We build finger and gripper modules for a large maker of teaching robots, who reopens our price every year. Each joint needs a mini serial bus servo: a geared actuator that takes position commands on one shared data wire and reports position, speed and load. Moves last a second or two, with rests between. Children turn the horns by hand and push down on them.

The servo drops into an existing panel and must accept the horns, screws and hub sockets already in use. It comes with push-on horns for one-, two- and four-way linkages.

We can pay US$4.50 for the complete kit in the first year, and less after that, so hand fitting must stay out of it. The maker is a small-parts shop for plastic and metal. It hobs no teeth finer than module 0.3 and grinds no bore under 3 mm.

| Need | Target or limit |
|---|---|
| Yearly volume | 50,000 |
| Rated load | 0.6 kg on a 10 mm arm (0.059 N m) |
| Stall torque, 6 V | 0.177 N m |
| Free speed, 6 V | 1,110 deg/s |
| Travel | 270° under position control; endless in drive mode |
| Power at rated load, 6 V | 2.1 W |
| Air temperature | −10 to 50 °C |
| Mass with lead, no horn | 7 g at most |
| Panel opening | 20.5 × 8.8 mm |
| Panel screws | 25 mm apart, 1.5 mm holes |
| Length over the mounting | 31 mm at most |
| Room below panel face | 14 mm |
| Room above it, to the shaft's tip | 12 mm |
| Output shaft | 28-tooth spline, 3.9 mm, tapped M1.6 |
| Lead | 150 mm, three-way plug, 2.5 mm pitch, 5264 pattern |
| Horn holes | for 0.8 to 1 mm wire, reaches from 5 to 10.5 mm |

The designer's answer:

**What the horn asks of the motor**

The rated load is 0.6 × 9.81 × 10 = 59 N mm; stall is 177 N mm. Free speed is 1,110 / 6 = 185 rpm. A coreless motor of 6 × 10 mm fits the opening and turns 70,000 rpm at 6 V, so the ratio is 70,000 / 185 = 378. It stalls at 0.8 N mm. If plain pins pass two thirds of the torque, the horn gets 0.8 × 378 × 2/3 = 202 N mm.

**Standing the motor up**

Laid along the case, the 12.7 mm of motor and shaft would fit in the 17.9 mm between two 1.15 mm walls, but need a crown gear, which meshes along its own axis. The 0.15 mm of float that a gear needs there is a whole module of tooth depth. Upright, the motor takes 6 mm of length and reaches from just above the board to z = 12.45 mm over the base. All the gears are then plain spur gears above one deck.

**Five stages, because the panel is narrow**

The opening leaves about 7 mm for a wheel and its clearance between 0.8 mm walls. The last mesh carries 177 / 3.11 = 57 N at its pitch radius, and I want module 0.3 there, which the shop can hob. Seven teeth on 20 gives a 6.70 mm wheel and a step of 2.86. The other 132:1 in three stages would need 51-tooth wheels on 10-tooth pinions, over 7.6 mm even at module 0.15. Four stages fit: 10:31 and 10:43 at module 0.15, then 10:32 and 10:31 at module 0.2. The total is 377.8:1.

The axes fold back on themselves. Gears 2 and 4 share one 1 mm pin, and gear 3 idles on the sensor's shaft under the output. The last three meshes all have 4.2 mm centres. Overlapping wheels pass 0.25 to 0.3 mm apart.

**Teeth the shop cannot cut**

Gears 2, 3 and 4 have teeth finer than the hobbing limit. Each is metal injection moulded in 17-4 PH steel, wheel and pinion in one, so nothing is pressed together or aligned by hand. A broach sizes the bore before hardening, since the shop cannot grind it afterwards. In a steel such as 42CrMo4 a bore could close in the furnace and need lapping. This one shrinks under 0.1%, about 0.001 mm in the bore, which has 0.015 mm of play.

Gear 1 carries little torque. Its acetal wheel is moulded over a bought brass pinion, whose teeth key it.

The output gear is brass: turned, tapped, broached, splined and hobbed. Its spline, near module 0.13, is too fine for the hob and is shaped instead, which the shop has yet to confirm. I estimate the gear's tooth roots at 200 to 250 MPa at stall, against a yield near 310 MPa. Its profile is shifted outward to thicken them.

**Holding the output without ball bearings**

A 4 × 7 mm ball bearing would overlap the seat of the long pin: 3.5 + 1.25 mm of radius against 4.2 mm centres. It would also add to the cost. The 4.17 mm journal therefore runs in the cover's moulded 4.2 mm bore, and the sensor's shaft steadies it from below in a bronze bush.

At stall the last mesh puts about 43 N on the journal. A single rod on a horn's innermost hole pulls 177 / 5 = 35 N and adds up to 58 N, as it acts above the bearing. Then 101 N over 4.17 × 1.05 mm is 23 MPa on the ABS, which yields near 40; how the bore wears is to be tested.

The long pin's upper end takes about 44 N. Straight in ABS, 44 / (1 × 0.7) = 63 MPa would crush the seat. A 2.5 × 0.8 mm brass bush brings this to 22 to 28 MPa.

A push on the horn goes through gear 3 onto a boss of the deck, not into the sensor.

**Sensing the horn itself**

An endless potentiometer sits under the output, with its D shaft bonded into the gear. It sees the horn's true angle, and has no stop to break when a child turns the horn right round. A magnet and angle chip would wear less, but the board lies 7 mm below the sensor's place, so the chip would need a second board. The price decides for the potentiometer. Travel limits are set in the controller; there is no stop.

**Three shells, one of them in charge**

Gears go in from above, motor and sensor from below, so the middle case is open below and carries the deck on top. It sets all four axes at the deck, and the covers close it; the gear cover also holds the upper ends of the output and both pins. All three are injection moulded in ABS, with 0.5° of draft and main walls of 1.05 to 1.15 mm that fill. Milled metal would cost more and weigh more.

The gear cover has the mounting ears, 1 mm thick. The deck rises into it as a spigot with 0.03 mm of play a side. Three 1 × 15 mm thread-forming screws from below clamp all three shells and bite 3 mm into the cover. A lobe and a small boss stand near the two pins on the outside.

**Board and lead**

The board, 17.7 × 6.1 × 0.6 mm, lies flat under the motor. Motor and potentiometer are soldered straight into it, which saves wires. Its motor bridge carries 1.8 A against 1.1 A at stall. A thermistor on the can switches the motor off at 70 °C, and the controller cuts the duty after a second of stall.

Three 0.8 mm cores leave side by side through a notch in the end wall. A tongue on the middle case closes the gap to 0.64 mm and squeezes them by a fifth, which is meant to hold the lead without a clamp; the pull it stands must be measured before release.

**Horns**

Six acetal horns share one hub and socket: three doubles, a cross and two singles. Their 1.1 mm holes lie 5 to 12 mm from the axis. Every arm tapers outward from the hub, as a straight one would yield at stall.

**Putting it together, and taking it apart**

1. Fix the potentiometer in the middle case from below; press in both pins from above.
2. Drop in gears 2, 1, 3 and 4, greased. Bond the output gear on the sensor's shaft.
3. Stick the insulating pad on the motor, and solder motor and lead to the board. Glue this unit in from below and solder the potentiometer. A soldering robot makes all these joints.
4. Fit the gear cover with its bush, then the bottom cover, three screws and the label.

The gears can be reached for fresh grease by lifting the label and taking out the screws, but the bonded output gear keeps them from coming out. The motor is glued and soldered, so it is not replaced.

**Check against the brief**

- Rated load: met on torque; the motor needs 59 / (378 × 0.67) = 0.23 of its 0.8 N mm. It is a short-time rating, as the can heats up; how long it lasts at 50 °C is to be tested.
- Stall torque: to be tested. I expect 202 N mm if two thirds gets through, but with poor grease it could fall to about 170 and miss; the faster winding named below would lift that to 1.1 × 170 = 187. The horns take it, as all six are tapered. Stall torque on one outer hole, 15.4 N × 8.75 mm on a straight 3 × 1 mm arm, would give 90 MPa, and acetal yields near 65. The tapered arms are at least 4.5 mm wide by the hub, which brings this to 90 × (3/4.5)² = 40 MPa or less.
- Free speed: missed for now. 70,000 / 377.8 × 6 = 1,112 deg/s before the gears' friction, with no reserve, so it will probably fall a little short; by how much is to be tested. The motor needs a faster winding, chosen once the gears' drag is measured. One 10% faster also stalls at 10% more torque, 1.1 × 202 = 222 N mm at the horn, which could bring the brass teeth to 250 × 222 / 177 = 314 MPa, past yield; so the controller then cuts the duty at stall to hold 177 N mm.
- Travel: met, 270° and endless.
- Power: about 0.35 A × 6 V = 2.1 W. To be tested. A faster winding draws more, so the controller then cuts the duty at rated load to hold 2.1 W; the brief sets a speed only without load.
- Temperature, bus reporting, and turning or pushing the horn by hand: to be tested.
- Mass: 6.1 g expected; met.
- Opening: met at nominal size, 20.19 × 8.7 mm with the label. Only 0.1 mm is spare across, so the first shots must be gauged. The 0.3 mm spare along does not pass the lead, so the servo goes in tilted, lead end first.
- Mounting: met, 1.5 mm holes at 25 mm, 28 mm overall.
- Height: met, 12.7 mm below the panel face and 10.7 mm above.
- Spline, thread, lead and plug: met, with 28 teeth on 3.9 mm, M1.6, 150 mm and three ways at 2.5 mm in the 5264 pattern. Whether the horns, screws and hub sockets in use fit is not shown; we must ask the buyer for samples and try them before release.
- Horn holes: the reaches are met, as the medium double has holes at exactly 5 and 10.5 mm. The holes are 1.1 mm, since 1 mm wire would have no clearance in 1 mm ones; its fit is to be tested.
- Volume: moulds and machine-placed boards suit 50,000 a year.
- Hand fitting: met. Gears 2 to 4 are of 17-4 PH steel, whose largest bore closes by at most 1.2 × 0.1% = 0.001 mm in hardening, well within its 0.015 mm of play, so none is lapped; its wear is to be tested. A soldering robot makes the joints to the board, the potentiometer's among them, which lie open from below until the bottom cover goes on.
- Cost: not costed. Moulded one-piece gears, plain bearings, the potentiometer and the joints to the board without wires serve it.

Weak spots I accept:

- The meshes depend on moulded seats within 0.02 mm of their places. At 0.03 mm, with the bearings' play added, the motor's mesh would lose continuous contact, so the first shots must be measured and the tool corrected.
- Lost motion at the horn is about 2° by estimate. The sensor sees it but cannot remove it.
- There is no seal and no brake.

**Still to do**

The model that follows still has the 70,000 rpm motor, not the faster one, and a bare board: its chips and the thermistor are yet to be placed. The first three points hold up its release.

1. Run gears of the 17-4 PH steel for wear, and the journal in its ABS bore.
2. Measure the drag, order the winding and set the duty for rated load and for stall.
3. Place the board's parts, have the shop confirm the shaped spline, measure the pull that the lead stands, and try the buyer's horns, screws and hub sockets.
4. Cost the kit, robot soldering included, against US$4.50, and against the lower price of later years, before moulds are ordered.

design.py (build123d, millimetres) builds the pieces and their assembly, and ends with product, the parts list, where each made piece names the folder of its shop programs. Its other words: bodies: what moves as one, the first standing still; joins: how the copies of a body hold; joints: a tree, each at 0 in the pose drawn; couples: gears, screws, belts and cables; cables: drawn only; order: each copy with the way it comes from, and how far; show: about six seconds of the product at work; beside: lies by the product; prop: only held or worked on; yearly: how many are made in a year; spec: the ratings, loads, sizes and flows of such a product; drives: what moves each axis; tools: tool points with their payload; tolerances: datums, sizes and fits that matter, by piece. Part 1 of 2:

FILE: design.py
import functools
import math
from collections import namedtuple

from build123d import *


# Case. The three shells share one origin, the middle of the base.
CASE_L = 20.19
CASE_W = 8.5
CASE_H = 17.4
RIM_W = CASE_W + 0.1  # at the wide end of each shell; the width holds halfway up the draft
CORNER_R = 0.8
EDGE_R = 0.2
DRAFT = 0.5
SLOPE = math.tan(math.radians(DRAFT))
WALL = 1.15  # thick enough to fill in ABS
FLOOR = 1
BOTTOM_WALL = 1.05  # round the board
LOWER_SEAM = 4.5
UPPER_SEAM = 12.7  # at the underside of the ears
LIP_T = 0.5  # half lap at the lower seam
LIP_H = 0.6
SEAM_PLAY = 0.03  # a side, at lip and spigot
DECK_TOP = 13.2
DECK_UNDER = 12
MOTOR_BOSS_TOP = 13.65
ROOF_UNDER = 16
WHEEL_ROOF_UNDER = 16.5  # over gear 4
TURRET_UNDER = 19.1
SPIGOT_TAPER = 30  # degrees, its lead-in
LEAD_IN = 0.15  # mouths of bores and pockets, a side and twice as deep

# Gear cover
EAR_T = 1  # thick enough to fill in ABS
EAR_SPAN = 28
EAR_W = 8.2
EAR_R = 3.3
EAR_HOLE_D = 1.5
EAR_PITCH = 25
TURRET_D = 8.9
TURRET_TOP = 20.4
LOBE_X, LOBE_D = -0.9, 4.3
LOBE_BLEND = 1.2
FOOT_BLEND = 0.15  # where turret and ears meet the case
DIMPLE_D = 2.5
DIMPLE_DEPTH = 0.1
PIP_D = 1.5
PIN_BOSS_X, PIN_BOSS_D = 3.3, 2.1
PIN_BOSS_TOP = 19.1
RECESS_X = (3.3, 8.3)
RECESS_W = 7.3
RECESS_DEPTH = 0.15
END_CHAMFER = (1.1, 0.9)  # along, down
GEAR_ROOM, FIRST_WHEEL_ROOM = 0.13, 0.1  # round the tips of the teeth
LABEL_L = 18.5
LABEL_H = 9.2
LABEL_T = 0.1
LABEL_R = 0.5
LABEL_Z = 9.45

# Case screws, thread-forming, from below
SCREW_D = 1
SCREW_L = 15
SCREW_HEAD_D = 1.8
SCREW_HEAD_H = 0.6
SCREW_SEAT = 0.7
SCREW_POCKET_D = 2.1
SCREW_CLEAR_D = 1.1
SCREW_GROOVE_W = 1.25
SCREW_PILOT_D = 0.8
SCREW_TIP_ROOM = 0.5
SCREW_PITCH, SCREW_THREAD_L = 0.32, 4
SCREW_BOSS_D = 3.2
# (x, y, the way out through the nearest wall)
FRONT_SCREW = (2.6, -3.4, -90)
CORNER_SCREW = (9.05, 2.7, 0)  # a little way off the corner, so that the corner fills
REAR_SCREW = (-8.5, 3.25, 90)
SCREWS = [FRONT_SCREW, CORNER_SCREW, REAR_SCREW]

# Gear train, 378:1 in five spur stages with involute teeth
Gear = namedtuple("Gear", "module teeth shift addendum backlash", defaults=[0])
MAIN_CENTRES = 4.2  # of the last three stages
PRESSURE_ANGLE = 20
ALPHA = math.radians(PRESSURE_ANGLE)
DEDENDUM = 1.25  # modules
ROOT_ROUND = 0.25  # modules: the height of the arc that closes a gap


def involute(angle):
    return math.tan(angle) - angle


def wheel_for(pinion, teeth, centres, backlash):
    """The wheel whose profile shift makes it mesh with the pinion at these centres."""
    half_sum = (pinion.teeth + teeth) / 2
    working = math.acos(pinion.module * half_sum * math.cos(ALPHA) / centres)
    shifts = half_sum * (involute(working) - involute(ALPHA)) / math.tan(ALPHA)
    return Gear(pinion.module, teeth, round(shifts - pinion.shift, 2), 1, backlash)


def tip_d(gear):
    return gear.module * (gear.teeth + 2 * (gear.shift + gear.addendum))


def root_d(gear):
    return gear.module * (gear.teeth + 2 * (gear.shift - DEDENDUM))


FINE_PINION = Gear(0.15, 10, 0.35, 1)  # brass, on the motor and in gear 1
SECOND_PINION = Gear(0.2, 10, 0.4, 1)
THIRD_PINION = Gear(0.2, 10, 0.5, 0.95)
FOURTH_PINION = Gear(0.3, 7, 0.4, 0.9)
FIRST_WHEEL = Gear(FINE_PINION.module, 31, -FINE_PINION.shift, 1, 0.03)
SECOND_WHEEL = Gear(FINE_PINION.module, 43, -FINE_PINION.shift, 1, 0.025)
THIRD_WHEEL = wheel_for(SECOND_PINION, 32, MAIN_CENTRES, 0.025)
FOURTH_WHEEL = wheel_for(THIRD_PINION, 31, MAIN_CENTRES, 0.02)
OUTPUT_WHEEL = wheel_for(FOURTH_PINION, 20, MAIN_CENTRES, 0.015)  # shifted outward, as brass needs the thick root
WHEEL_ROOM_R = tip_d(OUTPUT_WHEEL) / 2 + GEAR_ROOM
MOTOR_CENTRES, SECOND_CENTRES = (wheel.module * (FINE_PINION.teeth + wheel.teeth) / 2 for wheel in (FIRST_WHEEL, SECOND_WHEEL))

OUTPUT_X = -5.4
LONG_PIN_X = OUTPUT_X + MAIN_CENTRES
SHORT_PIN_X = LONG_PIN_X + SECOND_CENTRES
MOTOR_X = SHORT_PIN_X + MOTOR_CENTRES


def meshing_turn(gear, turn, mate, side):
    """How the mate stands, on the +x (1) or -x (-1) side of a gear that is turned so far, for teeth to meet gaps."""
    toward = 90 - 90 * side
    return (toward + 180 + (180 + (toward - turn) * gear.teeth) / mate.teeth) % (360 / mate.teeth)


FOURTH_TURN = meshing_turn(OUTPUT_WHEEL, 0, FOURTH_PINION, 1)
THIRD_TURN = meshing_turn(FOURTH_WHEEL, FOURTH_TURN, THIRD_PINION, -1)
SECOND_TURN = meshing_turn(THIRD_WHEEL, THIRD_TURN, SECOND_PINION, 1)
FIRST_TURN = meshing_turn(SECOND_WHEEL, SECOND_TURN, FINE_PINION, 1)
MOTOR_TURN = meshing_turn(FIRST_WHEEL, FIRST_TURN, FINE_PINION, 1)

# Pins and their seats
LONG_PIN_D, LONG_PIN_L, LONG_PIN_Z = 1, 8.5, 11.3
SHORT_PIN_D, SHORT_PIN_L, SHORT_PIN_Z = 0.6, 4.5, 12.55
PIN_CHAMFER = 0.08
LONG_PIN_PRESS, SHORT_PIN_PRESS, BUSH_PRESS = 0.015, 0.01, 0.02  # as much as the ABS bears
PIN_SLIP = 0.01  # in the upper seats
SEAT_POSITION = 0.04  # tolerance zone of the moulded seats
RUNNING_PLAY = 0.015  # sized bores on ground pins
SEAT_PLAY = 0.1  # over the ends of the pins, and under the lip
PIN_PAD_W, PIN_PAD_H = 0.3, 0.15
PIN_BUSH_D, PIN_BUSH_L = 2.5, 0.8  # spreads the load of the last mesh in the cover
COLLAR_L, COLLAR_FUNNEL = 1.3, 0.4  # over gear 1
THRUST_BOSS_D, THRUST_FACE_D, THRUST_BORE = 4.2, 2.4, 1.4  # under gear 3
THRUST_BOSS_FLAT = 0.3  # from the axis, clear of gear 2

# Faces and levels of the gears
END_PLAY = 0.15
WHEEL_GAP = 2 * END_PLAY  # between wheels that overlap
GEAR_CHAMFER = 0.08
FIRST_WHEEL_B, SECOND_WHEEL_B, THIRD_WHEEL_B, FOURTH_WHEEL_B = 0.8, 0.5, 0.7, 0.9
MOTOR_PINION_B = 1.4
FIRST_Z = SECOND_Z = DECK_TOP + PIN_PAD_H
THIRD_Z = SECOND_Z + SECOND_WHEEL_B + WHEEL_GAP
FOURTH_Z = THIRD_Z + THIRD_WHEEL_B + WHEEL_GAP
OUTPUT_Z = FOURTH_Z + FOURTH_WHEEL_B + WHEEL_GAP
FIRST_WHEEL_Z = THIRD_Z + (THIRD_WHEEL_B - FIRST_WHEEL_B) / 2
OUTPUT_WHEEL_B = TURRET_UNDER - END_PLAY - OUTPUT_Z
FIRST_L = FIRST_WHEEL_Z + FIRST_WHEEL_B - FIRST_Z
SECOND_L = FOURTH_Z - SECOND_Z
THIRD_L = OUTPUT_Z - END_PLAY / 3 - THIRD_Z
FOURTH_L = TURRET_UNDER - END_PLAY - FOURTH_Z

RATED_TORQUE, STALL_TORQUE = 0.059, 0.177  # N m
TRAVEL = 270  # degrees, set in the controller; there is no stop
SPLINE_D = 3.9
SPLINE_TEETH = 28
SPLINE_DEPTH = 0.18
SPLINE_L = 2.7
SPLINE_CHAMFER = 0.25
SPLINE_TOP = 23.4
OUTPUT_L = SPLINE_TOP - OUTPUT_Z
RELIEF_D, RELIEF_L = 3.46, 0.2  # at the spline's foot, where the shaping tool runs out
JOURNAL_BORE = 4.2
JOURNAL_PLAY = 0.03
JOURNAL_D = JOURNAL_BORE - JOURNAL_PLAY
HORN_THREAD_D, HORN_THREAD_PITCH = 1.6, 0.35
HORN_THREAD_L = 3
HORN_DRILL_L = 3.8
HORN_COUNTERSINK_D = 2

# Coreless motor
MOTOR_D, MOTOR_L = 6, 10
MOTOR_FRONT = 12.45
MOTOR_EDGE_R = 0.7
MOTOR_NOSE_D, MOTOR_NOSE_H = 2.2, 0.8  # its register in the deck
MOTOR_SHAFT_D, MOTOR_SHAFT_L = 0.8, 2.7
MOTOR_PINS = [(-2, 0.4), (2, 0.7)]  # (y, diameter): plus is the thick one, so the motor fits the board one way only
MOTOR_PIN_L = 1.15
MOTOR_SHAFT_INSIDE = 8
MOTOR_PLAY = 0.06  # filled with glue
MOTOR_SEAT_L = 3.2
SEAT_WALL = 1.2
PAD_L, PAD_W, PAD_T = 4.8, 2.8, 0.05

# Endless potentiometer, whose bronze bush is the output's lower bearing
POT_D, POT_H = 6, 2.4
POT_TOP = DECK_UNDER
POT_BUSH_D, POT_BUSH_H, POT_BUSH_INSIDE = 2.4, 1.1, 0.8
POT_SHAFT_D = 1.2
POT_SHAFT_TOP = 18.6
POT_FLAT = 0.45  # from the axis; the output goes down to the flat's end
POT_LUG_W, POT_LUG_L = 1.2, 0.4
POT_PIN_D, POT_PIN_PITCH, POT_PIN_Y = 0.4, 1.3, -2.2
POT_PLAY = 0.06  # filled with glue
POT_SEAT_L = 1.5
SOCKET_GLUE = 0.02  # filled with retaining compound, so that the sensor has no lost motion

# Control board
BOARD_L, BOARD_W, BOARD_T = 17.7, 6.1, 0.6
BOARD_R = 0.5
BOARD_Z = MOTOR_FRONT - MOTOR_L - PAD_T - BOARD_T
BOARD_NOTCH_W = 1.4
HOLE_PLAY = 0.25
MOTOR_HOLES = [(MOTOR_X, y, d + HOLE_PLAY) for y, d in MOTOR_PINS]
SENSOR_HOLES = [(OUTPUT_X + k * POT_PIN_PITCH, POT_PIN_Y, POT_PIN_D + HOLE_PLAY) for k in (-1, 0, 1)]
PIN_TIP_Z = MOTOR_FRONT - MOTOR_L - MOTOR_PIN_L  # of motor and potentiometer
LEAD_PAD_X = -7.75  # underneath
LEDGE_D = 1.6
LEDGE_TOP = BOARD_Z - 0.15

# Lead and plug: three ways at 2.5 mm, 5264 pattern
WIRE_D = 0.8
WIRE_Z = (FLOOR + BOARD_Z) / 2
LEAD_NOTCH_W = 3 * WIRE_D + 0.3
LEAD_GRIP = 0.8 * WIRE_D  # between tongue and notch
LEAD_FLOOR = WIRE_Z - LEAD_GRIP / 2
LEAD_WAY = [
    (-16.6, -0.3, 1.9, 15), (-22.2, -2.1, 3.9, 45), (-27.4, -4.5, 5.8, 75), (-42.4, -12.4, 8.9, 90), (-59.1, -24.3, 11.5, 90),
    (-72.1, -39.1, 11.7, 90), (-77.3, -57.1, 10.6, 90), (-77.5, -73.5, 8, 90), (-72.7, -89, 5.2, 105), (-67.1, -95.9, 3.8, 110),
]
PLUG_PITCH = 2.5
PLUG_L, PLUG_W, PLUG_H = 8.2, 3.8, 7.7
PLUG_FLANGE = (9.8, 4.8, 1.4)
PLUG_RIB_W = 0.8
PLUG_GROOVE_W = 0.5
PLUG_HOLE_D = 1
PLUG_HOLE_Y = 0.4
PLUG_NOSE = 0.6  # wall before the contacts
CONTACT_W, CONTACT_L = 1.6, 5.5
PLUG_HEADING, PLUG_LEAN, PLUG_ROLL = -41, 18, -12
PLUG_AT = (-57.2, -102.9, math.cos(math.radians(PLUG_LEAN)) * (PLUG_FLANGE[0] * math.cos(math.radians(PLUG_ROLL)) - PLUG_W * math.sin(math.radians(PLUG_ROLL))) / 2)

# Horns: (arms, radii of the holes), the last hole in the middle of the arm's round end
HUB_D, HUB_H = 5.5, 3.1
ARM_W, ARM_T = 3, 1
ARM_HOLE_D = 1.1  # clears 1 mm wire
HORN_SOCKET_PRESS = 0.02  # it pushes on by hand
HORN_MOUTH = 0.35  # chamfer from the tips of the socket's teeth
HORN_SOCKET_L = 2
HORN_CBORE_D, HORN_CBORE_L = 3.4, 0.4
HORN_SCREW_CLEAR = 1.8
LONG_DOUBLE = (2, (7, 9.5, 12))
MEDIUM_DOUBLE = (2, (5, 7, 10.5))
CROSS = (4, (7,))
LONG_SINGLE = (1, (6.5, 9, 11.5))
SHORT_DOUBLE = (2, (6.5,))
SHORT_SINGLE = (1, (6.5,))
HORN_SCREW_L, HORN_SCREW_HEAD_D, HORN_SCREW_HEAD_H = 3, 3.2, 1.3  # ISO 7045 M1.6 x 3

CARD_L, CARD_W, CARD_T = 108.8, 30.6, 0.15
CARD_AT, CARD_ANGLE = (-18.4, -50.9), 30.7
HORN_PLACES = [(-38.8, -0.7, -40), (-19.7, -0.9, -46.5), (0.4, -1.1, -49), (14.5, 1.9, -58.5), (30.8, -0.7, -54), (43.1, 2.3, -63.5)]
HORN_SCREW_PLACES = [(-0.3, 11.3), (5.7, 11.2)]

ON_FLOOR = (Align.CENTER, Align.CENTER, Align.MIN)
HANGING = (Align.CENTER, Align.CENTER, Align.MAX)


def level(z):
    return Plane.XY.offset(z)


def polar(radius, angle):
    return radius * math.cos(angle), radius * math.sin(angle)


def edges_at(part, z):
    return ShapeList(e for e in part.edges() if abs(e.bounding_box().min.Z - z) < 1e-4 and abs(e.bounding_box().max.Z - z) < 1e-4)


@functools.cache
def teeth_outline(gear):
    """Involute teeth with round roots, one of them on +x. They reach just past the blank, which gives them their tips."""
    pitch, tip, root = gear.module * gear.teeth / 2, tip_d(gear) / 2 + 0.005, root_d(gear) / 2
    base = pitch * math.cos(ALPHA)
    shoulder = root + ROOT_ROUND * gear.module
    foot = max(base, shoulder)
    thickness = gear.module * (math.pi / 2 + 2 * gear.shift * math.tan(ALPHA)) - gear.backlash
    flank = [(r, thickness / (2 * pitch) + involute(ALPHA) - involute(math.acos(base / r))) for r in (foot, 0.6 * foot + 0.4 * tip, tip)]
    half, step, edges = flank[0][1], 2 * math.pi / gear.teeth, []
    for middle in (k * step for k in range(gear.teeth)):
        rise = [polar(r, middle - a) for r, a in flank]
        fall = [polar(r, middle + a) for r, a in reversed(flank)]
        gap = [polar(shoulder, middle + half), polar(root, middle + step / 2), polar(shoulder, middle + step - half)]
        edges += [Edge.make_three_point_arc(*arc) for arc in (rise, (rise[-1], polar(tip, middle), fall[0]), fall, gap)]
        if foot > shoulder:
            edges += [Edge.make_line(polar(shoulder, middle - half), rise[0]), Edge.make_line(fall[-1], gap[0])]
    return Face(Wire(edges))


def tooth_gaps(gear, start, end):
    """What is taken from a blank to leave the teeth, between two heights."""
    with BuildPart(mode=Mode.PRIVATE) as gaps:
        with BuildSketch(level(start)):
            Circle(tip_d(gear) / 2 + 0.5)
            add(teeth_outline(gear), mode=Mode.SUBTRACT)
        extrude(amount=end - start)
    return gaps.part


def turned(profile):
    """A solid of revolution about z, from its (radius, z) corners."""
    with BuildPart(mode=Mode.PRIVATE) as blank:
        with BuildSketch(Plane.XZ):
            with BuildLine():
                Polyline(*profile, close=True)
            make_face()
        revolve(axis=Axis.Z)
    return blank.part


def seat(diameter, mouth, end, lead_in=LEAD_IN):
    """A bore about z with a lead-in, from the height of its mouth to that of its end."""
    r, throat = diameter / 2, mouth + math.copysign(2 * lead_in, end - mouth)
    return turned([(0, mouth), (r + lead_in, mouth), (r, throat), (r, end), (0, end)])


def drafted(outline, wide, narrow):
    """A prism that has this outline at the height wide, and leans in by the draft toward the height narrow."""
    with BuildPart(mode=Mode.PRIVATE) as prism:
        extrude(level(wide) * outline, amount=narrow - wide, dir=(0, 0, 1))
        draft(prism.faces().filter_by(Plane.XY, reverse=True), level(wide), math.copysign(DRAFT, narrow - wide))
    return prism.part


def case_outline(inset=0.0):
    with BuildSketch(mode=Mode.PRIVATE) as outline:
        RectangleRounded(CASE_L - 2 * inset, RIM_W - 2 * inset, max(CORNER_R - inset, 0.3))
    return outline.sketch


def screw_slots(width, way):
    """A slot with its round end on each case screw, running outward (1) or inward (-1)."""
    with BuildSketch(mode=Mode.PRIVATE) as slots:
        for x, y, out in SCREWS:
            with Locations(Location((x, y), out)):
                SlotCenterPoint((way, 0), (0, 0), width)
    return slots.sketch


def room_outline(wall):
    """Inside of the lower two shells; the screws run up grooves in its walls."""
    with BuildSketch(mode=Mode.PRIVATE) as room:
        add(case_outline(wall))
        add(screw_slots(SCREW_GROOVE_W, -1))
    return room.sketch


def lip_outline(play):
    """The half lap between middle case and bottom cover; it stops short of the screws."""
    with BuildSketch(mode=Mode.PRIVATE) as lip:
        add(case_outline(WALL - LIP_T - play))
        add(screw_slots(SCREW_BOSS_D - 2 * play, 1), mode=Mode.SUBTRACT)
    return lip.sketch


def notch_outline(depth, width):
    with BuildSketch(mode=Mode.PRIVATE) as notch:
        with Locations(((BOTTOM_WALL - CASE_L) / 2, 0)):
            Rectangle(depth, width)
    return notch.sketch


def end_outline(x, side):
    """One end of the case, as far as x and out to the middle of its walls."""
    with BuildSketch(mode=Mode.PRIVATE) as end:
        with Locations((x, 0)):
            Rectangle(CASE_L, CASE_W, align=(side, Align.CENTER))
        add(case_outline(WALL / 2), mode=Mode.INTERSECT)
    return end.sketch


def gear_room_outline(play=0.0):
    """Inside of the gear cover, hollowed for the wheels."""
    with BuildSketch(mode=Mode.PRIVATE) as room:
        add(case_outline(WALL + play))
        add(screw_slots(SCREW_BOSS_D + 2 * play, 1), mode=Mode.SUBTRACT)
        for x, radius in ((OUTPUT_X, WHEEL_ROOM_R), (LONG_PIN_X, WHEEL_ROOM_R), (SHORT_PIN_X, tip_d(FIRST_WHEEL) / 2 + FIRST_WHEEL_ROOM), (MOTOR_X, MOTOR_D / 2)):
            with Locations((x, 0)):
                Circle(radius - play)
    return room.sketch


def bottom_cover_skin():
    with BuildPart(mode=Mode.PRIVATE) as skin:
        add(drafted(case_outline(), LOWER_SEAM, 0))
        fillet(edges_at(skin, 0), 1.5 * EDGE_R)
    return skin.part


def screw_places(z=0):
    return Locations(*[(x, y, z) for x, y, _ in SCREWS])


def make_bottom_cover():
    with BuildPart() as cover:
        add(bottom_cover_skin())
        add(drafted(room_outline(BOTTOM_WALL), LOWER_SEAM, FLOOR), mode=Mode.SUBTRACT)
        add(drafted(lip_outline(SEAM_PLAY), LOWER_SEAM, LOWER_SEAM - LIP_H - SEAT_PLAY), mode=Mode.SUBTRACT)
        # collars over the screw heads, and ledges in the front corners, catch the board in a knock
        with BuildSketch(level(FLOOR)):
            add(screw_slots(SCREW_BOSS_D, 1))
            with Locations(*[(side * BOARD_L / 2, -BOARD_W / 2) for side in (-1, 1)]):
                Circle(LEDGE_D / 2)
            add(case_outline(WALL / 2), mode=Mode.INTERSECT)
        extrude(amount=LEDGE_TOP - FLOOR)
        # notch for the lead, shut from above by the middle case's tongue
        add(drafted(notch_outline(2 * BOTTOM_WALL, LEAD_NOTCH_W), LOWER_SEAM, LEAD_FLOOR), mode=Mode.SUBTRACT)
        # pockets for the screw heads, open to the outside
        with BuildSketch():
            add(screw_slots(SCREW_POCKET_D, 1))
            with Locations(CORNER_SCREW[:2]):
                Rectangle(SCREW_POCKET_D, SCREW_POCKET_D, align=(Align.MIN, Align.MIN))
        extrude(amount=SCREW_SEAT, mode=Mode.SUBTRACT)
        with screw_places():
            Cylinder(SCREW_CLEAR_D / 2, LEDGE_TOP, align=ON_FLOOR, mode=Mode.SUBTRACT)
    return cover.part


def rounded_can(diameter, length):
    """The motor's can, and its seat, hanging from z = 0"""
    with BuildPart(mode=Mode.PRIVATE) as can:
        Cylinder(diameter / 2, length, align=HANGING)
        fillet(edges_at(can, 0), MOTOR_EDGE_R)
    return can.part


def make_middle_case():
    with BuildPart() as case:
        add(drafted(case_outline(), LOWER_SEAM, UPPER_SEAM))
        # the deck rises into the gear cover as its spigot, and again over the motor
        spigot = gear_room_outline(SEAM_PLAY)
        extrude(level(UPPER_SEAM) * spigot, amount=DECK_TOP - LEAD_IN - UPPER_SEAM, dir=(0, 0, 1))
        extrude(level(DECK_TOP - LEAD_IN) * spigot, amount=LEAD_IN, dir=(0, 0, 1), taper=SPIGOT_TAPER)
        with BuildSketch(level(DECK_TOP)):
            with Locations((MOTOR_X, 0)):
                Circle(MOTOR_D / 2 - EDGE_R)
            with Locations((SHORT_PIN_X, 0)):
                Circle(tip_d(FINE_PINION) / 2 + 2 * GEAR_ROOM, mode=Mode.SUBTRACT)
        extrude(amount=MOTOR_BOSS_TOP - DECK_TOP)
        # lip
        add(drafted(lip_outline(0), LOWER_SEAM, LOWER_SEAM - LIP_H))
        add(drafted(room_outline(WALL), LOWER_SEAM - LIP_H, DECK_UNDER), mode=Mode.SUBTRACT)
        # tongue that clamps the lead
        add(drafted(notch_outline(BOTTOM_WALL, LEAD_NOTCH_W - 2 * SEAM_PLAY), LOWER_SEAM, LEAD_FLOOR + LEAD_GRIP))
        # motor seat
        mouth, bore = MOTOR_FRONT - MOTOR_SEAT_L, (MOTOR_D + MOTOR_PLAY) / 2
        with BuildPart():
            add(drafted(end_outline(MOTOR_X - MOTOR_D / 2 - SEAT_WALL, Align.MIN), DECK_UNDER, mouth))
            with Locations((MOTOR_X, 0, mouth)):
                Cone(bore + LEAD_IN, bore - LEAD_IN, 4 * LEAD_IN, align=ON_FLOOR, mode=Mode.SUBTRACT)
        with Locations((MOTOR_X, 0, MOTOR_FRONT)):
            add(rounded_can(MOTOR_D + MOTOR_PLAY, MOTOR_SEAT_L), mode=Mode.SUBTRACT)
        with Locations((MOTOR_X, 0)):
            add(seat(MOTOR_NOSE_D + PIN_SLIP, MOTOR_FRONT, MOTOR_BOSS_TOP), mode=Mode.SUBTRACT)
        # potentiometer pocket with its keyway, and the boss under the long pin
        mouth, bore = POT_TOP - POT_SEAT_L, (POT_D + POT_PLAY) / 2
        add(drafted(end_outline(LONG_PIN_X + SEAT_WALL, Align.MAX), DECK_UNDER, mouth))
        with Locations((OUTPUT_X, 0)):
            add(turned([(0, mouth), (bore + POT_PLAY / 2, mouth), (bore, POT_TOP), (0, POT_TOP)]), mode=Mode.SUBTRACT)
            add(seat(POT_BUSH_D - BUSH_PRESS, POT_TOP, DECK_TOP), mode=Mode.SUBTRACT)
        with Locations((OUTPUT_X - POT_D / 2, 0, POT_TOP)):
            Box(2 * POT_LUG_L + POT_PLAY, POT_LUG_W + POT_PLAY, POT_SEAT_L, align=HANGING, mode=Mode.SUBTRACT)
        # gear 3 rests on this boss, so that a push on the horn goes into the deck and not into the potentiometer
        with BuildPart():
            with Locations((OUTPUT_X, 0)):
                add(turned([(THRUST_BORE / 2, DECK_TOP), (THRUST_BOSS_D / 2, DECK_TOP), (THRUST_BOSS_D / 2, THIRD_Z - PIN_PAD_H), (THRUST_FACE_D / 2, THIRD_Z), (THRUST_BORE / 2, THIRD_Z)]))
            split(bisect_by=Plane.YZ.offset(OUTPUT_X + THRUST_BOSS_FLAT), keep=Keep.BOTTOM)
        # thrust pads and seats of the gear pins
        for x, pin, press, foot in ((LONG_PIN_X, LONG_PIN_D, LONG_PIN_PRESS, LONG_PIN_Z), (SHORT_PIN_X, SHORT_PIN_D, SHORT_PIN_PRESS, SHORT_PIN_Z)):
            with Locations((x, 0, DECK_TOP)):
                Cylinder(pin / 2 + PIN_PAD_W, PIN_PAD_H, align=ON_FLOOR)
            with Locations((x, 0)):
                add(seat(pin - press, SECOND_Z, foot, pin / 12), mode=Mode.SUBTRACT)
        radius = SCREW_CLEAR_D / 2
        with screw_places():
            add(turned([(0, LOWER_SEAM), (radius + (UPPER_SEAM - LOWER_SEAM) * SLOPE, LOWER_SEAM), (radius, UPPER_SEAM), (0, UPPER_SEAM)]), mode=Mode.SUBTRACT)
    return case.part


@functools.cache
def gear_cover_skin():
    with BuildPart(mode=Mode.PRIVATE) as turret:
        with BuildSketch(mode=Mode.PRIVATE) as outline:
            with Locations((OUTPUT_X, 0)):
                Circle(TURRET_D / 2)
            with Locations((LOBE_X, 0)):
                Circle(LOBE_D / 2)
            fillet(outline.vertices().filter_by(lambda v: abs(v.Y) > 1), LOBE_BLEND)
        add(drafted(outline.sketch, UPPER_SEAM, TURRET_TOP))
        fillet(edges_at(turret, TURRET_TOP), EDGE_R)
        # its foot blends into the flat top, and the case's sides run on up it as flats
        with BuildPart() as foot:
            add(turret.part)
            with Locations((0, 0, CASE_H)):
                Box(2 * CASE_L, CASE_L, FLOOR, align=HANGING)
            fillet(edges_at(foot, CASE_H).filter_by(GeomType.CIRCLE), FOOT_BLEND)
            add(drafted(case_outline(EDGE_R), UPPER_SEAM, TURRET_TOP), mode=Mode.INTERSECT)
            with Locations((PIN_BOSS_X, 0)):
                Box(CASE_L, CASE_L, TURRET_TOP, align=(Align.MIN, Align.CENTER, Align.MIN), mode=Mode.SUBTRACT)
        add(drafted(case_outline(), UPPER_SEAM, TURRET_TOP), mode=Mode.INTERSECT)
    with BuildPart(mode=Mode.PRIVATE) as skin:
        add(drafted(case_outline(), UPPER_SEAM, CASE_H))
        with BuildSketch(Plane.XZ):
            along, down = END_CHAMFER
            Polygon((CASE_L / 2 - along, CASE_H), (CASE_L / 2, CASE_H - down), (CASE_L / 2, CASE_H), align=None)
        extrude(amount=CASE_W, both=True, mode=Mode.SUBTRACT)
        fillet(skin.edges().filter_by(lambda e: e.bounding_box().min.Z > CASE_H - down), EDGE_R)
        add(turret.part)
        with BuildSketch(level(CASE_H)):
            with Locations((sum(RECESS_X) / 2, 0)):
                RectangleRounded(RECESS_X[1] - RECESS_X[0], RECESS_W, 3 * EDGE_R)
        extrude(amount=-RECESS_DEPTH, mode=Mode.SUBTRACT)
        fillet(edges_at(skin, CASE_H - RECESS_DEPTH), EDGE_R / 2)
        with Locations((PIN_BOSS_X, 0, PIN_BOSS_TOP)):
            Cylinder(PIN_BOSS_D / 2, PIN_BOSS_TOP - CASE_H + RECESS_DEPTH, align=HANGING)
        fillet(edges_at(skin, PIN_BOSS_TOP), EDGE_R / 2)
        # dimple on the lobe, with a low pip in it
        with Locations((LOBE_X, 0, TURRET_TOP)):
            add(turned([(0, -DIMPLE_DEPTH / 3), (PIP_D / 2 - DIMPLE_DEPTH, -DIMPLE_DEPTH / 3), (PIP_D / 2, -DIMPLE_DEPTH), (DIMPLE_D / 2 - DIMPLE_DEPTH, -DIMPLE_DEPTH), (DIMPLE_D / 2, 0), (0, 0)]), mode=Mode.SUBTRACT)
        with BuildPart() as ears:
            with BuildSketch(level(UPPER_SEAM)):
                RectangleRounded(EAR_SPAN, EAR_W, EAR_R)
            extrude(amount=EAR_T)
            fillet(edges_at(ears, UPPER_SEAM + EAR_T), EDGE_R / 2)
        fillet(edges_at(skin, UPPER_SEAM + EAR_T).filter_by(lambda e: CASE_L / 2 - EDGE_R / 2 < abs((e @ 0.5).X) < CASE_L / 2), FOOT_BLEND)
    return skin.part


def make_gear_cover():
    with BuildPart() as cover:
        add(gear_cover_skin())
        # rooms of the gears
        add(drafted(gear_room_outline(), UPPER_SEAM, ROOF_UNDER), mode=Mode.SUBTRACT)
        wheel_room = WHEEL_ROOM_R - (ROOF_UNDER - UPPER_SEAM) * SLOPE
        with BuildSketch(level(ROOF_UNDER)):
            with Locations((LONG_PIN_X, 0)):
                Circle(wheel_room)
                Rectangle(SHORT_PIN_X - LONG_PIN_X, PIN_BOSS_D, align=(Align.MIN, Align.CENTER))
        extrude(amount=WHEEL_ROOF_UNDER - ROOF_UNDER, mode=Mode.SUBTRACT)
        with BuildSketch(mode=Mode.PRIVATE) as turret_room:
            with Locations((OUTPUT_X, 0)):
                Circle(wheel_room)
            with Locations((LONG_PIN_X, 0)):
                Circle(tip_d(FOURTH_PINION) / 2 + GEAR_ROOM)
        add(drafted(turret_room.sketch, ROOF_UNDER, TURRET_UNDER), mode=Mode.SUBTRACT)
        # half collar that keeps gear 1 down; its funnel leads the short pin to a round seat in the roof
        collar_under = FIRST_Z + FIRST_L + END_PLAY
        with Locations((SHORT_PIN_X, 0, ROOF_UNDER)):
            Box(COLLAR_L, PIN_BOSS_D, ROOF_UNDER - collar_under, align=(Align.MIN, Align.CENTER, Align.MAX))
        with Locations((SHORT_PIN_X, 0)):
            add(seat(SHORT_PIN_D + PIN_SLIP, collar_under, SHORT_PIN_Z + SHORT_PIN_L + SEAT_PLAY, COLLAR_FUNNEL), mode=Mode.SUBTRACT)
        with BuildPart(mode=Mode.SUBTRACT):
            with Locations((SHORT_PIN_X, 0, WHEEL_ROOF_UNDER)):
                Cone(SHORT_PIN_D / 2 + LEAD_IN, 0, SHORT_PIN_D / 2 + LEAD_IN, align=ON_FLOOR)
            split(bisect_by=Plane.YZ.offset(SHORT_PIN_X), keep=Keep.BOTTOM)
        with Locations((OUTPUT_X, 0)):
            add(seat(JOURNAL_BORE, TURRET_UNDER, TURRET_TOP, 2 * LEAD_IN / 3), mode=Mode.SUBTRACT)
        # pocket for the long pin's bush
        with Locations((LONG_PIN_X, 0)):
            add(seat(PIN_BUSH_D - BUSH_PRESS, TURRET_UNDER, TURRET_UNDER + PIN_BUSH_L, LEAD_IN / 3), mode=Mode.SUBTRACT)
        # pilot holes of the screws
        with screw_places(UPPER_SEAM):
            Cylinder(SCREW_PILOT_D / 2, SCREW_SEAT + SCREW_L + SCREW_TIP_ROOM - UPPER_SEAM, align=ON_FLOOR, mode=Mode.SUBTRACT)
        with Locations((-EAR_PITCH / 2, 0, UPPER_SEAM), (EAR_PITCH / 2, 0, UPPER_SEAM)):
            Cylinder(EAR_HOLE_D / 2, EAR_T, align=ON_FLOOR, mode=Mode.SUBTRACT)
    return cover.part


def make_label():
    with BuildPart() as label:
        with BuildSketch():
            RectangleRounded(LABEL_L, LABEL_H, LABEL_R)
        extrude(amount=LABEL_T)
    return label.part


def make_pad():
    """Insulates the motor's rear end from the board, between its pins"""
    with BuildPart() as pad:
        with BuildSketch():
            RectangleRounded(PAD_L, PAD_W, CORNER_R)
        extrude(amount=PAD_T)
    return pad.part


def make_pin_bush():
    """Upper seat of the long pin"""
    with BuildPart() as bush:
        Cylinder(PIN_BUSH_D / 2, PIN_BUSH_L, align=ON_FLOOR)
        chamfer(edges_at(bush, PIN_BUSH_L), GEAR_CHAMFER)
        Hole((LONG_PIN_D + PIN_SLIP) / 2)
        chamfer(edges_at(bush, 0), GEAR_CHAMFER)
    return bush.part


def toothed(*steps):
    """steps: (teeth, height of the upper face), from below."""
    with BuildPart(mode=Mode.PRIVATE) as blank:
        start = 0
        for gear, end in steps:
            with Locations((0, 0, start)):
                Cylinder(tip_d(gear) / 2, end - start, align=ON_FLOOR)
            add(tooth_gaps(gear, start, end), mode=Mode.SUBTRACT)
            start = end
    return blank.part


def bored_gear(bore, *steps):
    """Its bore is chamfered at the end that goes onto the pin."""
    with BuildPart() as piece:
        add(toothed(*steps))
        Hole(bore / 2)
        chamfer(edges_at(piece, 0).sort_by(SortBy.LENGTH)[-1], GEAR_CHAMFER)
    return piece.part


# Gears 2 to 4, each metal injection moulded in one, sized in the bore and hardened: (bore, wheel, pinion)
STEEL_GEARS = {
    "second": (LONG_PIN_D + RUNNING_PLAY, (SECOND_WHEEL, SECOND_WHEEL_B), (SECOND_PINION, SECOND_L)),
    "third": (POT_SHAFT_D + RUNNING_PLAY, (THIRD_WHEEL, THIRD_WHEEL_B), (THIRD_PINION, THIRD_L)),
    "fourth": (LONG_PIN_D + RUNNING_PLAY, (FOURTH_WHEEL, FOURTH_WHEEL_B), (FOURTH_PINION, FOURTH_L)),
}


def make_second_gear():
    return bored_gear(*STEEL_GEARS["second"])


def make_third_gear():
    return bored_gear(*STEEL_GEARS["third"])


def make_fourth_gear():
    return bored_gear(*STEEL_GEARS["fourth"])


def make_motor_pinion():
    """It comes fitted to the motor"""
    return bored_gear(MOTOR_SHAFT_D, (FINE_PINION, MOTOR_PINION_B))


def make_first_pinion():
    """A cut brass pinion"""
    return bored_gear(SHORT_PIN_D + RUNNING_PLAY, (FINE_PINION, FIRST_L))


def make_first_wheel():
    """Acetal, moulded over the upper half of the first pinion, whose teeth key it"""
    with BuildPart() as wheel:
        add(toothed((FIRST_WHEEL, FIRST_WHEEL_B)))
        add(toothed((FINE_PINION, FIRST_WHEEL_B)), mode=Mode.SUBTRACT)
    return wheel.part


def spline_outline(press=0.0):
    """The 28-tooth, 3.9 mm servo spline."""
    tip, step = (SPLINE_D - press) / 2, 2 * math.pi / SPLINE_TEETH
    tooth = [(tip - SPLINE_DEPTH, -0.45), (tip, -0.08), (tip, 0.08), (tip - SPLINE_DEPTH, 0.45)]  # radius, share of the pitch
    with BuildSketch(mode=Mode.PRIVATE) as outline:
        Polygon(*[polar(radius, (k + share) * step) for k in range(SPLINE_TEETH) for radius, share in tooth], align=None)
    return outline.sketch


def relief_profile():
    """Undercut between journal and spline, with flanks at 45 degrees."""
    journal, neck, spline, foot = JOURNAL_D / 2, RELIEF_D / 2, SPLINE_D / 2, OUTPUT_L - SPLINE_L
    return [(journal, foot - journal + neck), (neck, foot), (neck, foot + RELIEF_L), (spline, foot + RELIEF_L + spline - neck)]


def output_profile():
    """Outside of the output gear's blank: wheel, journal, undercut, spline."""
    wheel, spline, c = tip_d(OUTPUT_WHEEL) / 2, SPLINE_D / 2, GEAR_CHAMFER
    return [(0, 0), (wheel - c, 0), (wheel, c), (wheel, OUTPUT_WHEEL_B - c), (wheel - c, OUTPUT_WHEEL_B), (JOURNAL_D / 2, OUTPUT_WHEEL_B),
            *relief_profile(), (spline, OUTPUT_L - SPLINE_CHAMFER), (spline - SPLINE_CHAMFER, OUTPUT_L), (0, OUTPUT_L)]


def d_outline(gap=0.0):
    """The potentiometer's shaft end, and the socket that it is bonded into"""
    with BuildSketch(mode=Mode.PRIVATE) as outline:
        Circle((POT_SHAFT_D + gap) / 2)
        with Locations((POT_FLAT + gap / 2, 0)):
            Rectangle(POT_SHAFT_D, 2 * POT_SHAFT_D, align=(Align.MIN, Align.CENTER), mode=Mode.SUBTRACT)
    return outline.sketch


def make_output_gear():
    with BuildPart() as gear:
        add(turned(output_profile()))
        add(tooth_gaps(OUTPUT_WHEEL, 0, OUTPUT_WHEEL_B), mode=Mode.SUBTRACT)
        with BuildSketch(level(OUTPUT_L)):
            Circle(JOURNAL_D / 2)
            add(spline_outline(), mode=Mode.SUBTRACT)
        extrude(amount=-SPLINE_L, mode=Mode.SUBTRACT)
        # tapped M1.6 for the horn screw
        core = (HORN_THREAD_D - HORN_THREAD_PITCH) / 2
        with Locations((0, 0, OUTPUT_L)):
            CounterSinkHole(HORN_THREAD_D / 2, HORN_COUNTERSINK_D / 2, HORN_THREAD_L, 90)
            add(turned([(0, 0), (core, 0), (core, -HORN_DRILL_L), (0, -HORN_DRILL_L - core / math.tan(math.radians(59)))]), mode=Mode.SUBTRACT)
        # socket for the potentiometer
        extrude(d_outline(SOCKET_GLUE), amount=OUTPUT_L - HORN_THREAD_L, mode=Mode.SUBTRACT)
    return gear.part


def horn(arms, holes):
    """It lies on its outer face, socket up. The socket takes the 28-tooth, 3.9 mm spline."""
    with BuildPart() as piece:
        with BuildSketch():
            Circle(HUB_D / 2)
            with PolarLocations(holes[-1], arms):
                Circle(ARM_W / 2)
            root = HUB_D / 2  # the arms taper from the hub, to bear stall torque
            lean = math.asin((root - ARM_W / 2) / holes[-1])
            x0, y0 = polar(root, math.pi / 2 - lean)
            x1, y1 = polar(ARM_W / 2, math.pi / 2 - lean)
            with PolarLocations(0, arms):
                Polygon((x0, -y0), (holes[-1] + x1, -y1), (holes[-1] + x1, y1), (x0, y0), align=None)
            for radius in holes:
                with PolarLocations(radius, arms):
                    Circle(ARM_HOLE_D / 2, mode=Mode.SUBTRACT)
        extrude(amount=ARM_T)
        with BuildSketch(level(ARM_T)):
            Circle(HUB_D / 2)
        extrude(amount=HUB_H - ARM_T, taper=DRAFT)
        fillet(edges_at(piece, HUB_H), EDGE_R / 2)
        extrude(level(HUB_H) * spline_outline(HORN_SOCKET_PRESS), amount=-HORN_SOCKET_L, dir=(0, 0, 1), mode=Mode.SUBTRACT)
        mouth = SPLINE_D / 2 - SPLINE_DEPTH + HORN_MOUTH
        with Locations((0, 0, HUB_H)):
            Cone(mouth - 2 * HORN_MOUTH, mouth, 2 * HORN_MOUTH, align=HANGING, mode=Mode.SUBTRACT)
        Cylinder(HORN_CBORE_D / 2, HORN_CBORE_L, align=ON_FLOOR, mode=Mode.SUBTRACT)
        Hole(HORN_SCREW_CLEAR / 2)
    return piece.part


def make_long_double_horn():
    return horn(*LONG_DOUBLE)


def make_medium_double_horn():
    return horn(*MEDIUM_DOUBLE)


def make_cross_horn():
    return horn(*CROSS)


def make_long_single_horn():
    return horn(*LONG_SINGLE)


def make_short_double_horn():
    return horn(*SHORT_DOUBLE)


def make_short_single_horn():
    return horn(*SHORT_SINGLE)


def make_board():
    """The bare control board"""
    with BuildPart() as board:
        with BuildSketch():
            RectangleRounded(BOARD_L, BOARD_W, BOARD_R)
            add(screw_slots(BOARD_NOTCH_W, 1), mode=Mode.SUBTRACT)
            for x, y, diameter in MOTOR_HOLES + SENSOR_HOLES:
                with Locations((x, y)):
                    Circle(diameter / 2, mode=Mode.SUBTRACT)
        extrude(amount=BOARD_T)
    return board.part


def make_motor_can():
    """Front face on z = 0"""
    with BuildPart() as can:
        add(rounded_can(MOTOR_D, MOTOR_L))
        Cylinder(MOTOR_NOSE_D / 2, MOTOR_NOSE_H, align=ON_FLOOR)
        with Locations((0, 0, MOTOR_NOSE_H)):
            Cylinder((MOTOR_SHAFT_D + RUNNING_PLAY) / 2, MOTOR_NOSE_H + MOTOR_SHAFT_INSIDE + SEAT_PLAY, align=HANGING, mode=Mode.SUBTRACT)
        for y, diameter in MOTOR_PINS:
            with Locations((0, y, -MOTOR_L)):
                Cylinder(diameter / 2, MOTOR_PIN_L, align=HANGING)
    return can.part


def make_motor_shaft():
    with BuildPart() as shaft:
        with Locations((0, 0, MOTOR_SHAFT_L)):
            Cylinder(MOTOR_SHAFT_D / 2, MOTOR_SHAFT_L + MOTOR_SHAFT_INSIDE, align=HANGING)
        chamfer(edges_at(shaft, MOTOR_SHAFT_L), GEAR_CHAMFER)
    return shaft.part


def make_pot_body():
    """Top face on z = 0; its three pins reach through the board"""
    with BuildPart() as body:
        Cylinder(POT_D / 2, POT_H, align=HANGING)
        chamfer(edges_at(body, 0), 2 * LEAD_IN)
        with Locations((-POT_D / 2, 0)):
            Box(2 * POT_LUG_L, POT_LUG_W, POT_SEAT_L, align=HANGING)
        with Locations(*[(x - OUTPUT_X, y, -POT_H) for x, y, _ in SENSOR_HOLES]):
            Cylinder(POT_PIN_D / 2, POT_TOP - POT_H - PIN_TIP_Z, align=HANGING)
        chamfer(edges_at(body, PIN_TIP_Z - POT_TOP), POT_PIN_D / 3)
        Cylinder(POT_BUSH_D / 2, POT_BUSH_INSIDE, align=HANGING, mode=Mode.SUBTRACT)
        Hole((POT_SHAFT_D + POT_PLAY) / 2)
    return body.part


def make_pot_bush():
    with BuildPart() as bush:
        with Locations((0, 0, POT_BUSH_H)):
            Cylinder(POT_BUSH_D / 2, POT_BUSH_H + POT_BUSH_INSIDE, align=HANGING)
        chamfer(edges_at(bush, POT_BUSH_H), GEAR_CHAMFER)
        Hole((POT_SHAFT_D + RUNNING_PLAY) / 2)
    return bush.part


def make_pot_shaft():
    """The output's lower journal, and the axle of gear 3"""
    with BuildPart() as shaft:
        with Locations((0, 0, -POT_H)):
            Cylinder(POT_SHAFT_D / 2, OUTPUT_Z - POT_TOP + POT_H, align=ON_FLOOR)
        tip = POT_SHAFT_TOP - POT_TOP
        with BuildPart():
            extrude(level(OUTPUT_Z - POT_TOP) * d_outline(), amount=POT_SHAFT_TOP - OUTPUT_Z)
            add(turned([(0, 0), (POT_SHAFT_D, 0), (POT_SHAFT_D, tip - POT_SHAFT_D), (POT_FLAT - LEAD_IN, tip), (0, tip)]), mode=Mode.INTERSECT)
    return shaft.part


def gear_pin(diameter, length):
    with BuildPart() as pin:
        Cylinder(diameter / 2, length, align=ON_FLOOR)
        chamfer(pin.edges().filter_by(GeomType.CIRCLE), PIN_CHAMFER)
    return pin.part


def make_long_pin():
    return gear_pin(LONG_PIN_D, LONG_PIN_L)


def make_short_pin():
    return gear_pin(SHORT_PIN_D, SHORT_PIN_L)


def pan_head_screw(diameter, length, head_d, head_h):
    with BuildPart() as screw:
        Cylinder(head_d / 2, head_h, align=ON_FLOOR)
        fillet(edges_at(screw, head_h), head_h / 2)
        Cylinder(diameter / 2, length, align=HANGING)
        chamfer(edges_at(screw, -length), diameter / 8)
        with Locations((0, 0, head_h)):
            with PolarLocations(0, 2, angular_range=180):
                Box(head_d / 2, head_d / 8, 0.6 * head_h, align=HANGING, mode=Mode.SUBTRACT)
    return screw.part


def make_case_screw():
    return pan_head_screw(SCREW_D, SCREW_L, SCREW_HEAD_D, SCREW_HEAD_H)


def make_horn_screw():
    return pan_head_screw(HORN_THREAD_D, HORN_SCREW_L, HORN_SCREW_HEAD_D, HORN_SCREW_HEAD_H)


PLUG_WAYS = [(k * PLUG_PITCH, PLUG_HOLE_Y) for k in (-1, 0, 1)]


def make_plug():
    """The wires enter at z = 0; the row of ways lies along x."""
    with BuildPart() as plug:
        Box(PLUG_L, PLUG_W, PLUG_H, align=ON_FLOOR)
        chamfer(edges_at(plug, PLUG_H), EDGE_R)
        with Locations((0, (PLUG_FLANGE[1] - PLUG_W) / 2)):
            Box(*PLUG_FLANGE, align=ON_FLOOR)
        # keying ribs at both ends
        with Locations(*[(side * PLUG_L / 2, (PLUG_RIB_W - PLUG_W) / 2) for side in (-1, 1)]):
            Box(PLUG_RIB_W, PLUG_RIB_W, PLUG_H - PLUG_FLANGE[2], align=ON_FLOOR)
        # grooves between the ways
        with Locations(*[(side * PLUG_PITCH / 2, PLUG_W / 2, PLUG_H) for side in (-1, 1)]):
            Box(PLUG_GROOVE_W, 2 * PLUG_GROOVE_W, PLUG_H - PLUG_FLANGE[2], align=HANGING, mode=Mode.SUBTRACT)
        with Locations(*PLUG_WAYS):
            Box(CONTACT_W, CONTACT_W, PLUG_H - PLUG_NOSE, align=ON_FLOOR, mode=Mode.SUBTRACT)
        with Locations(*[(x, y, PLUG_H) for x, y in PLUG_WAYS]):
            CounterSinkHole(PLUG_HOLE_D / 2, PLUG_HOLE_D / 2 + EDGE_R, PLUG_NOSE, 90)
    return plug.part


def make_contact():
    """Crimp socket; its mouth lies on z = 0"""
    with BuildPart() as contact:
        Box(CONTACT_W, CONTACT_W, CONTACT_L, align=HANGING)
        Hole(PLUG_HOLE_D / 2)
    return contact.part


def make_card():
    with BuildPart() as card:
        Box(CARD_L, CARD_W, CARD_T, align=ON_FLOOR)
    return card.part

CARD = Location((*CARD_AT, 0), (0, 0, CARD_ANGLE))
HORNS = [CARD * Location((u, v, CARD_T), (0, 0, angle)) for u, v, angle in HORN_PLACES]
PLUG = Location(PLUG_AT, (0, 0, PLUG_HEADING)) * Rotation(0, 90 - PLUG_LEAN, 0) * Rotation(0, 0, 180 + PLUG_ROLL)

if __name__ == "__main__":
    case_screw, horn_screw, contact = make_case_screw(), make_horn_screw(), make_contact()
    assembly = Compound(children=[
        Location((0, 0, 0)) * make_middle_case(),  # Middle case-1
        Location((0, 0, 0)) * make_gear_cover(),  # Gear cover-1
        Location((0, 0, 0)) * make_bottom_cover(),  # Bottom cover-1
        *[Location((x, y, SCREW_SEAT), (180, 0, 0)) * case_screw for x, y, _ in SCREWS],  # Case screw
        Location((0, -RIM_W / 2, LABEL_Z), (90, 0, 0)) * make_label(),  # Label-1
        Location((LONG_PIN_X, 0, LONG_PIN_Z)) * make_long_pin(),  # Long gear pin-1
        Location((LONG_PIN_X, 0, TURRET_UNDER)) * make_pin_bush(),  # Pin bush-1
        Location((SHORT_PIN_X, 0, SHORT_PIN_Z)) * make_short_pin(),  # Short gear pin-1
        Location((MOTOR_X, 0, MOTOR_FRONT)) * make_motor_can(),  # Motor can-1
        Location((MOTOR_X, 0, MOTOR_FRONT)) * make_motor_shaft(),  # Motor shaft-1
        Location((MOTOR_X, 0, MOTOR_FRONT + MOTOR_SHAFT_L - MOTOR_PINION_B), (0, 0, MOTOR_TURN)) * make_motor_pinion(),  # Motor pinion-1
        Location((SHORT_PIN_X, 0, FIRST_Z), (0, 0, FIRST_TURN)) * make_first_pinion(),  # First pinion-1
        Location((SHORT_PIN_X, 0, FIRST_WHEEL_Z), (0, 0, FIRST_TURN)) * make_first_wheel(),  # First wheel-1
        Location((LONG_PIN_X, 0, SECOND_Z), (0, 0, SECOND_TURN)) * make_second_gear(),  # Second gear-1
        Location((OUTPUT_X, 0, THIRD_Z), (0, 0, THIRD_TURN)) * make_third_gear(),  # Third gear-1
        Location((LONG_PIN_X, 0, FOURTH_Z), (0, 0, FOURTH_TURN)) * make_fourth_gear(),  # Fourth gear-1
        Location((OUTPUT_X, 0, OUTPUT_Z)) * make_output_gear(),  # Output gear-1
        Location((OUTPUT_X, 0, POT_TOP)) * make_pot_body(),  # Potentiometer body-1
        Location((OUTPUT_X, 0, POT_TOP)) * make_pot_bush(),  # Potentiometer bush-1
        Location((OUTPUT_X, 0, POT_TOP)) * make_pot_shaft(),  # Potentiometer shaft-1
        Location((MOTOR_X, 0, BOARD_Z + BOARD_T)) * make_pad(),  # Insulating pad-1
        Location((0, 0, BOARD_Z)) * make_board(),  # Control board-1
        PLUG * make_plug(),  # Plug-1
        *[PLUG * Location((x, y, PLUG_H - PLUG_NOSE)) * contact for x, y in PLUG_WAYS],  # Plug contact
        CARD * make_card(),  # Display card-1
        HORNS[0] * make_long_double_horn(),  # Long double horn-1
        HORNS[1] * make_medium_double_horn(),  # Medium double horn-1
        HORNS[2] * make_cross_horn(),  # Cross horn-1
        HORNS[3] * make_long_single_horn(),  # Long single horn-1
        HORNS[4] * make_short_double_horn(),  # Short double horn-1
        HORNS[5] * make_short_single_horn(),  # Short single horn-1
        *[CARD * Location((u, v, CARD_T + HORN_SCREW_HEAD_H), (180, 0, 0)) * horn_screw for u, v in HORN_SCREW_PLACES],  # Horn screw
    ])


def on_plug(x, y, z):
    return tuple((PLUG * Location((x, y, z))).position)


def lead_core(k, finish):
    """One core, from its pad under the board to its contact."""
    way = [(LEAD_PAD_X, k * WIRE_D, WIRE_Z), (-CASE_L / 2 - 1, k * WIRE_D, WIRE_Z)]
    for (x0, y0, *_), (x, y, z, twist), (x1, y1, *_) in zip([way[-1], *LEAD_WAY], LEAD_WAY, [*LEAD_WAY[1:], PLUG_AT]):
        flat, up = polar(k * WIRE_D, math.radians(twist))
        heading = math.atan2(y1 - y0, x1 - x0)
        way.append((x + flat * math.sin(heading), y - flat * math.cos(heading), z - up))
    way += [on_plug(-k * PLUG_PITCH, PLUG_HOLE_Y, z) for z in (-1, PLUG_H - PLUG_NOSE - CONTACT_L + 1)]
    return {"d": WIRE_D, "finish": finish, "through": [["case", p] for p in way]}


def held_close(*features):
    """Moulded seats of the gears' axes, which the toolmaker corrects to their places: (x, z, diameter)."""
    return {"features": [{"at": [x, 0, z], "d": d, "position": SEAT_POSITION} for x, z, d in features]}


def gear_hinge(name, x, z):
    return {"name": name, "type": "hinge", "on": "case", "moves": name, "at": [x, 0, z], "axis": [0, 0, 1]}


def mesh(fast, slow, pinion, wheel, between):
    return {"follows": fast, "drive": slow, "ratio": -wheel.teeth / pinion.teeth, "between": between}


def made(folder, material, finish):
    return {"folder": folder, "material": material, "finish": finish}


ABS, POM = ("ABS", "#141416 plastic"), ("acetal (POM)", "#eeeeea plastic")
BRASS, STEEL = ("brass C360", "brass"), ("stainless steel 17-4 PH", "steel")
# The five stages on plain pins pass two thirds of the motor's torque
MOTOR = "coreless motor 6 x 10, shaft 0.8 with brass pinion module 0.15, 10 teeth, solder pins, 6 V, 70000 rpm, 1.1 A and 0.8 mN m stalled"
POT = "endless servo potentiometer 6 mm, 5k linear, board pins, bronze bush, hardened D shaft 1.2 with 0.3 end float"
PLUG_UNIT = "plug 3-way 2.5 mm, 5264 pattern, with crimp contacts, 3 A"
UP, DOWN = [0, 0, 1], [0, 0, -1]
HORN_NAMES = ["Long double horn", "Medium double horn", "Cross horn", "Long single horn", "Short double horn", "Short single horn"]
LOOSE = [*(f"{name}-1" for name in HORN_NAMES), "Horn screw-1", "Horn screw-2"]
PLUG_COPIES = ["Plug-1", "Plug contact-1", "Plug contact-2", "Plug contact-3"]

product = {
    "name": "Serial bus servo",
    "yearly": 50000,
    "pieces": {
        "Middle case": made("middle_case", *ABS),
        "Gear cover": made("gear_cover", *ABS),
        "Bottom cover": made("bottom_cover", *ABS),
        "Label": made("label", "PET", "#0a0a0c plastic"),
        "Insulating pad": made("pad", "PET", "#c8862a plastic"),
        "First wheel": made("first_wheel", *POM),
        "Second gear": made("second_gear", *STEEL),
        "Third gear": made("third_gear", *STEEL),
        "Fourth gear": made("fourth_gear", *STEEL),
        "Pin bush": made("pin_bush", *BRASS),
        "Output gear": made("output_gear", *BRASS),
        "Control board": made("board", "FR4", "green"),
        **{name: made(name.lower().replace(" ", "_"), *POM) for name in HORN_NAMES},
        "Motor can": {"bought": MOTOR, "material": "steel, nickel plated", "finish": "nickel", "grams": 1.15},
        "Motor shaft": {"bought": MOTOR, "material": "stainless steel", "finish": "steel", "grams": 0.04},
        "Motor pinion": {"bought": MOTOR, "material": "brass", "finish": "brass", "grams": 0.02},
        "First pinion": {"bought": "brass pinion, module 0.15, 10 teeth, running bore for a 0.6 pin", "material": "brass", "finish": "brass", "grams": 0.025},
        "Potentiometer body": {"bought": POT, "material": "PBT-GF30", "finish": "#2f6b46 plastic", "grams": 0.16},
        "Potentiometer bush": {"bought": POT, "material": "phosphor bronze", "finish": "bronze", "grams": 0.055},
        "Potentiometer shaft": {"bought": POT, "material": "stainless steel 420, hardened to 52 HRC", "finish": "steel", "grams": 0.075},
        "Long gear pin": {"bought": "hardened ground pin 1 x 8.5, bearing steel 60 HRC", "material": "bearing steel 100Cr6", "finish": "steel", "grams": 0.05},
        "Short gear pin": {"bought": "hardened ground pin 0.6 x 4.5, bearing steel 60 HRC", "material": "bearing steel 100Cr6", "finish": "steel", "grams": 0.01},
        "Case screw": {"bought": "thread-forming screw for plastics 1 x 15, pan head 1.8, cross recess", "material": "steel, nickel plated", "finish": "nickel", "grams": 0.09,
                       "threads": [{"male": True, "d": SCREW_D, "pitch": -SCREW_PITCH, "from": [0, 0, SCREW_THREAD_L - SCREW_L], "to": [0, 0, -SCREW_L]}]},
        "Horn screw": {"bought": "ISO7045 M1.6x3", "finish": "nickel"},
        "Plug": {"bought": PLUG_UNIT, "material": "PA6", "finish": "white plastic", "grams": 0.2},
        "Plug contact": {"bought": PLUG_UNIT, "material": "phosphor bronze, tinned", "finish": "tin", "grams": 0.04},
        "Display card": {"bought": "black card 0.15 mm", "material": "card", "finish": "#1c1c1e paint", "prop": True},
    },
    "bodies": {
        "case": ["Middle case-1"],
        "output": ["Output gear-1", "Potentiometer shaft-1"],
        "gear 4": ["Fourth gear-1"],
        "gear 3": ["Third gear-1"],
        "gear 2": ["Second gear-1"],
        "gear 1": ["First pinion-1", "First wheel-1"],
        "motor rotor": ["Motor shaft-1", "Motor pinion-1"],
    },
    "joins": [
        ["Long gear pin-1", "Middle case-1", "press"],
        ["Short gear pin-1", "Middle case-1", "press"],
        ["Motor can-1", "Middle case-1", "glue"],
        ["Potentiometer body-1", "Middle case-1", "glue"],
        ["Potentiometer bush-1", "Middle case-1", "press"],
        ["Pin bush-1", "Gear cover-1", "press"],
        ["Output gear-1", "Potentiometer shaft-1", "glue"],
        ["First wheel-1", "First pinion-1", "overmould"],
        ["Insulating pad-1", "Motor can-1", "glue"],
        ["Control board-1", "Motor can-1", "solder"],
        ["Control board-1", "Potentiometer body-1", "solder"],
        ["Label-1", "Middle case-1", "glue"],
        ["Label-1", "Gear cover-1", "glue"],
    ],
    "joints": [
        {**gear_hinge("output", OUTPUT_X, TURRET_TOP), "range": [-TRAVEL / 2, TRAVEL / 2]},  # in position mode; in motor mode it turns all round
        gear_hinge("gear 4", LONG_PIN_X, FOURTH_Z),
        gear_hinge("gear 3", OUTPUT_X, THIRD_Z),
        gear_hinge("gear 2", LONG_PIN_X, SECOND_Z),
        gear_hinge("gear 1", SHORT_PIN_X, FIRST_Z),
        gear_hinge("motor rotor", MOTOR_X, MOTOR_FRONT),
    ],
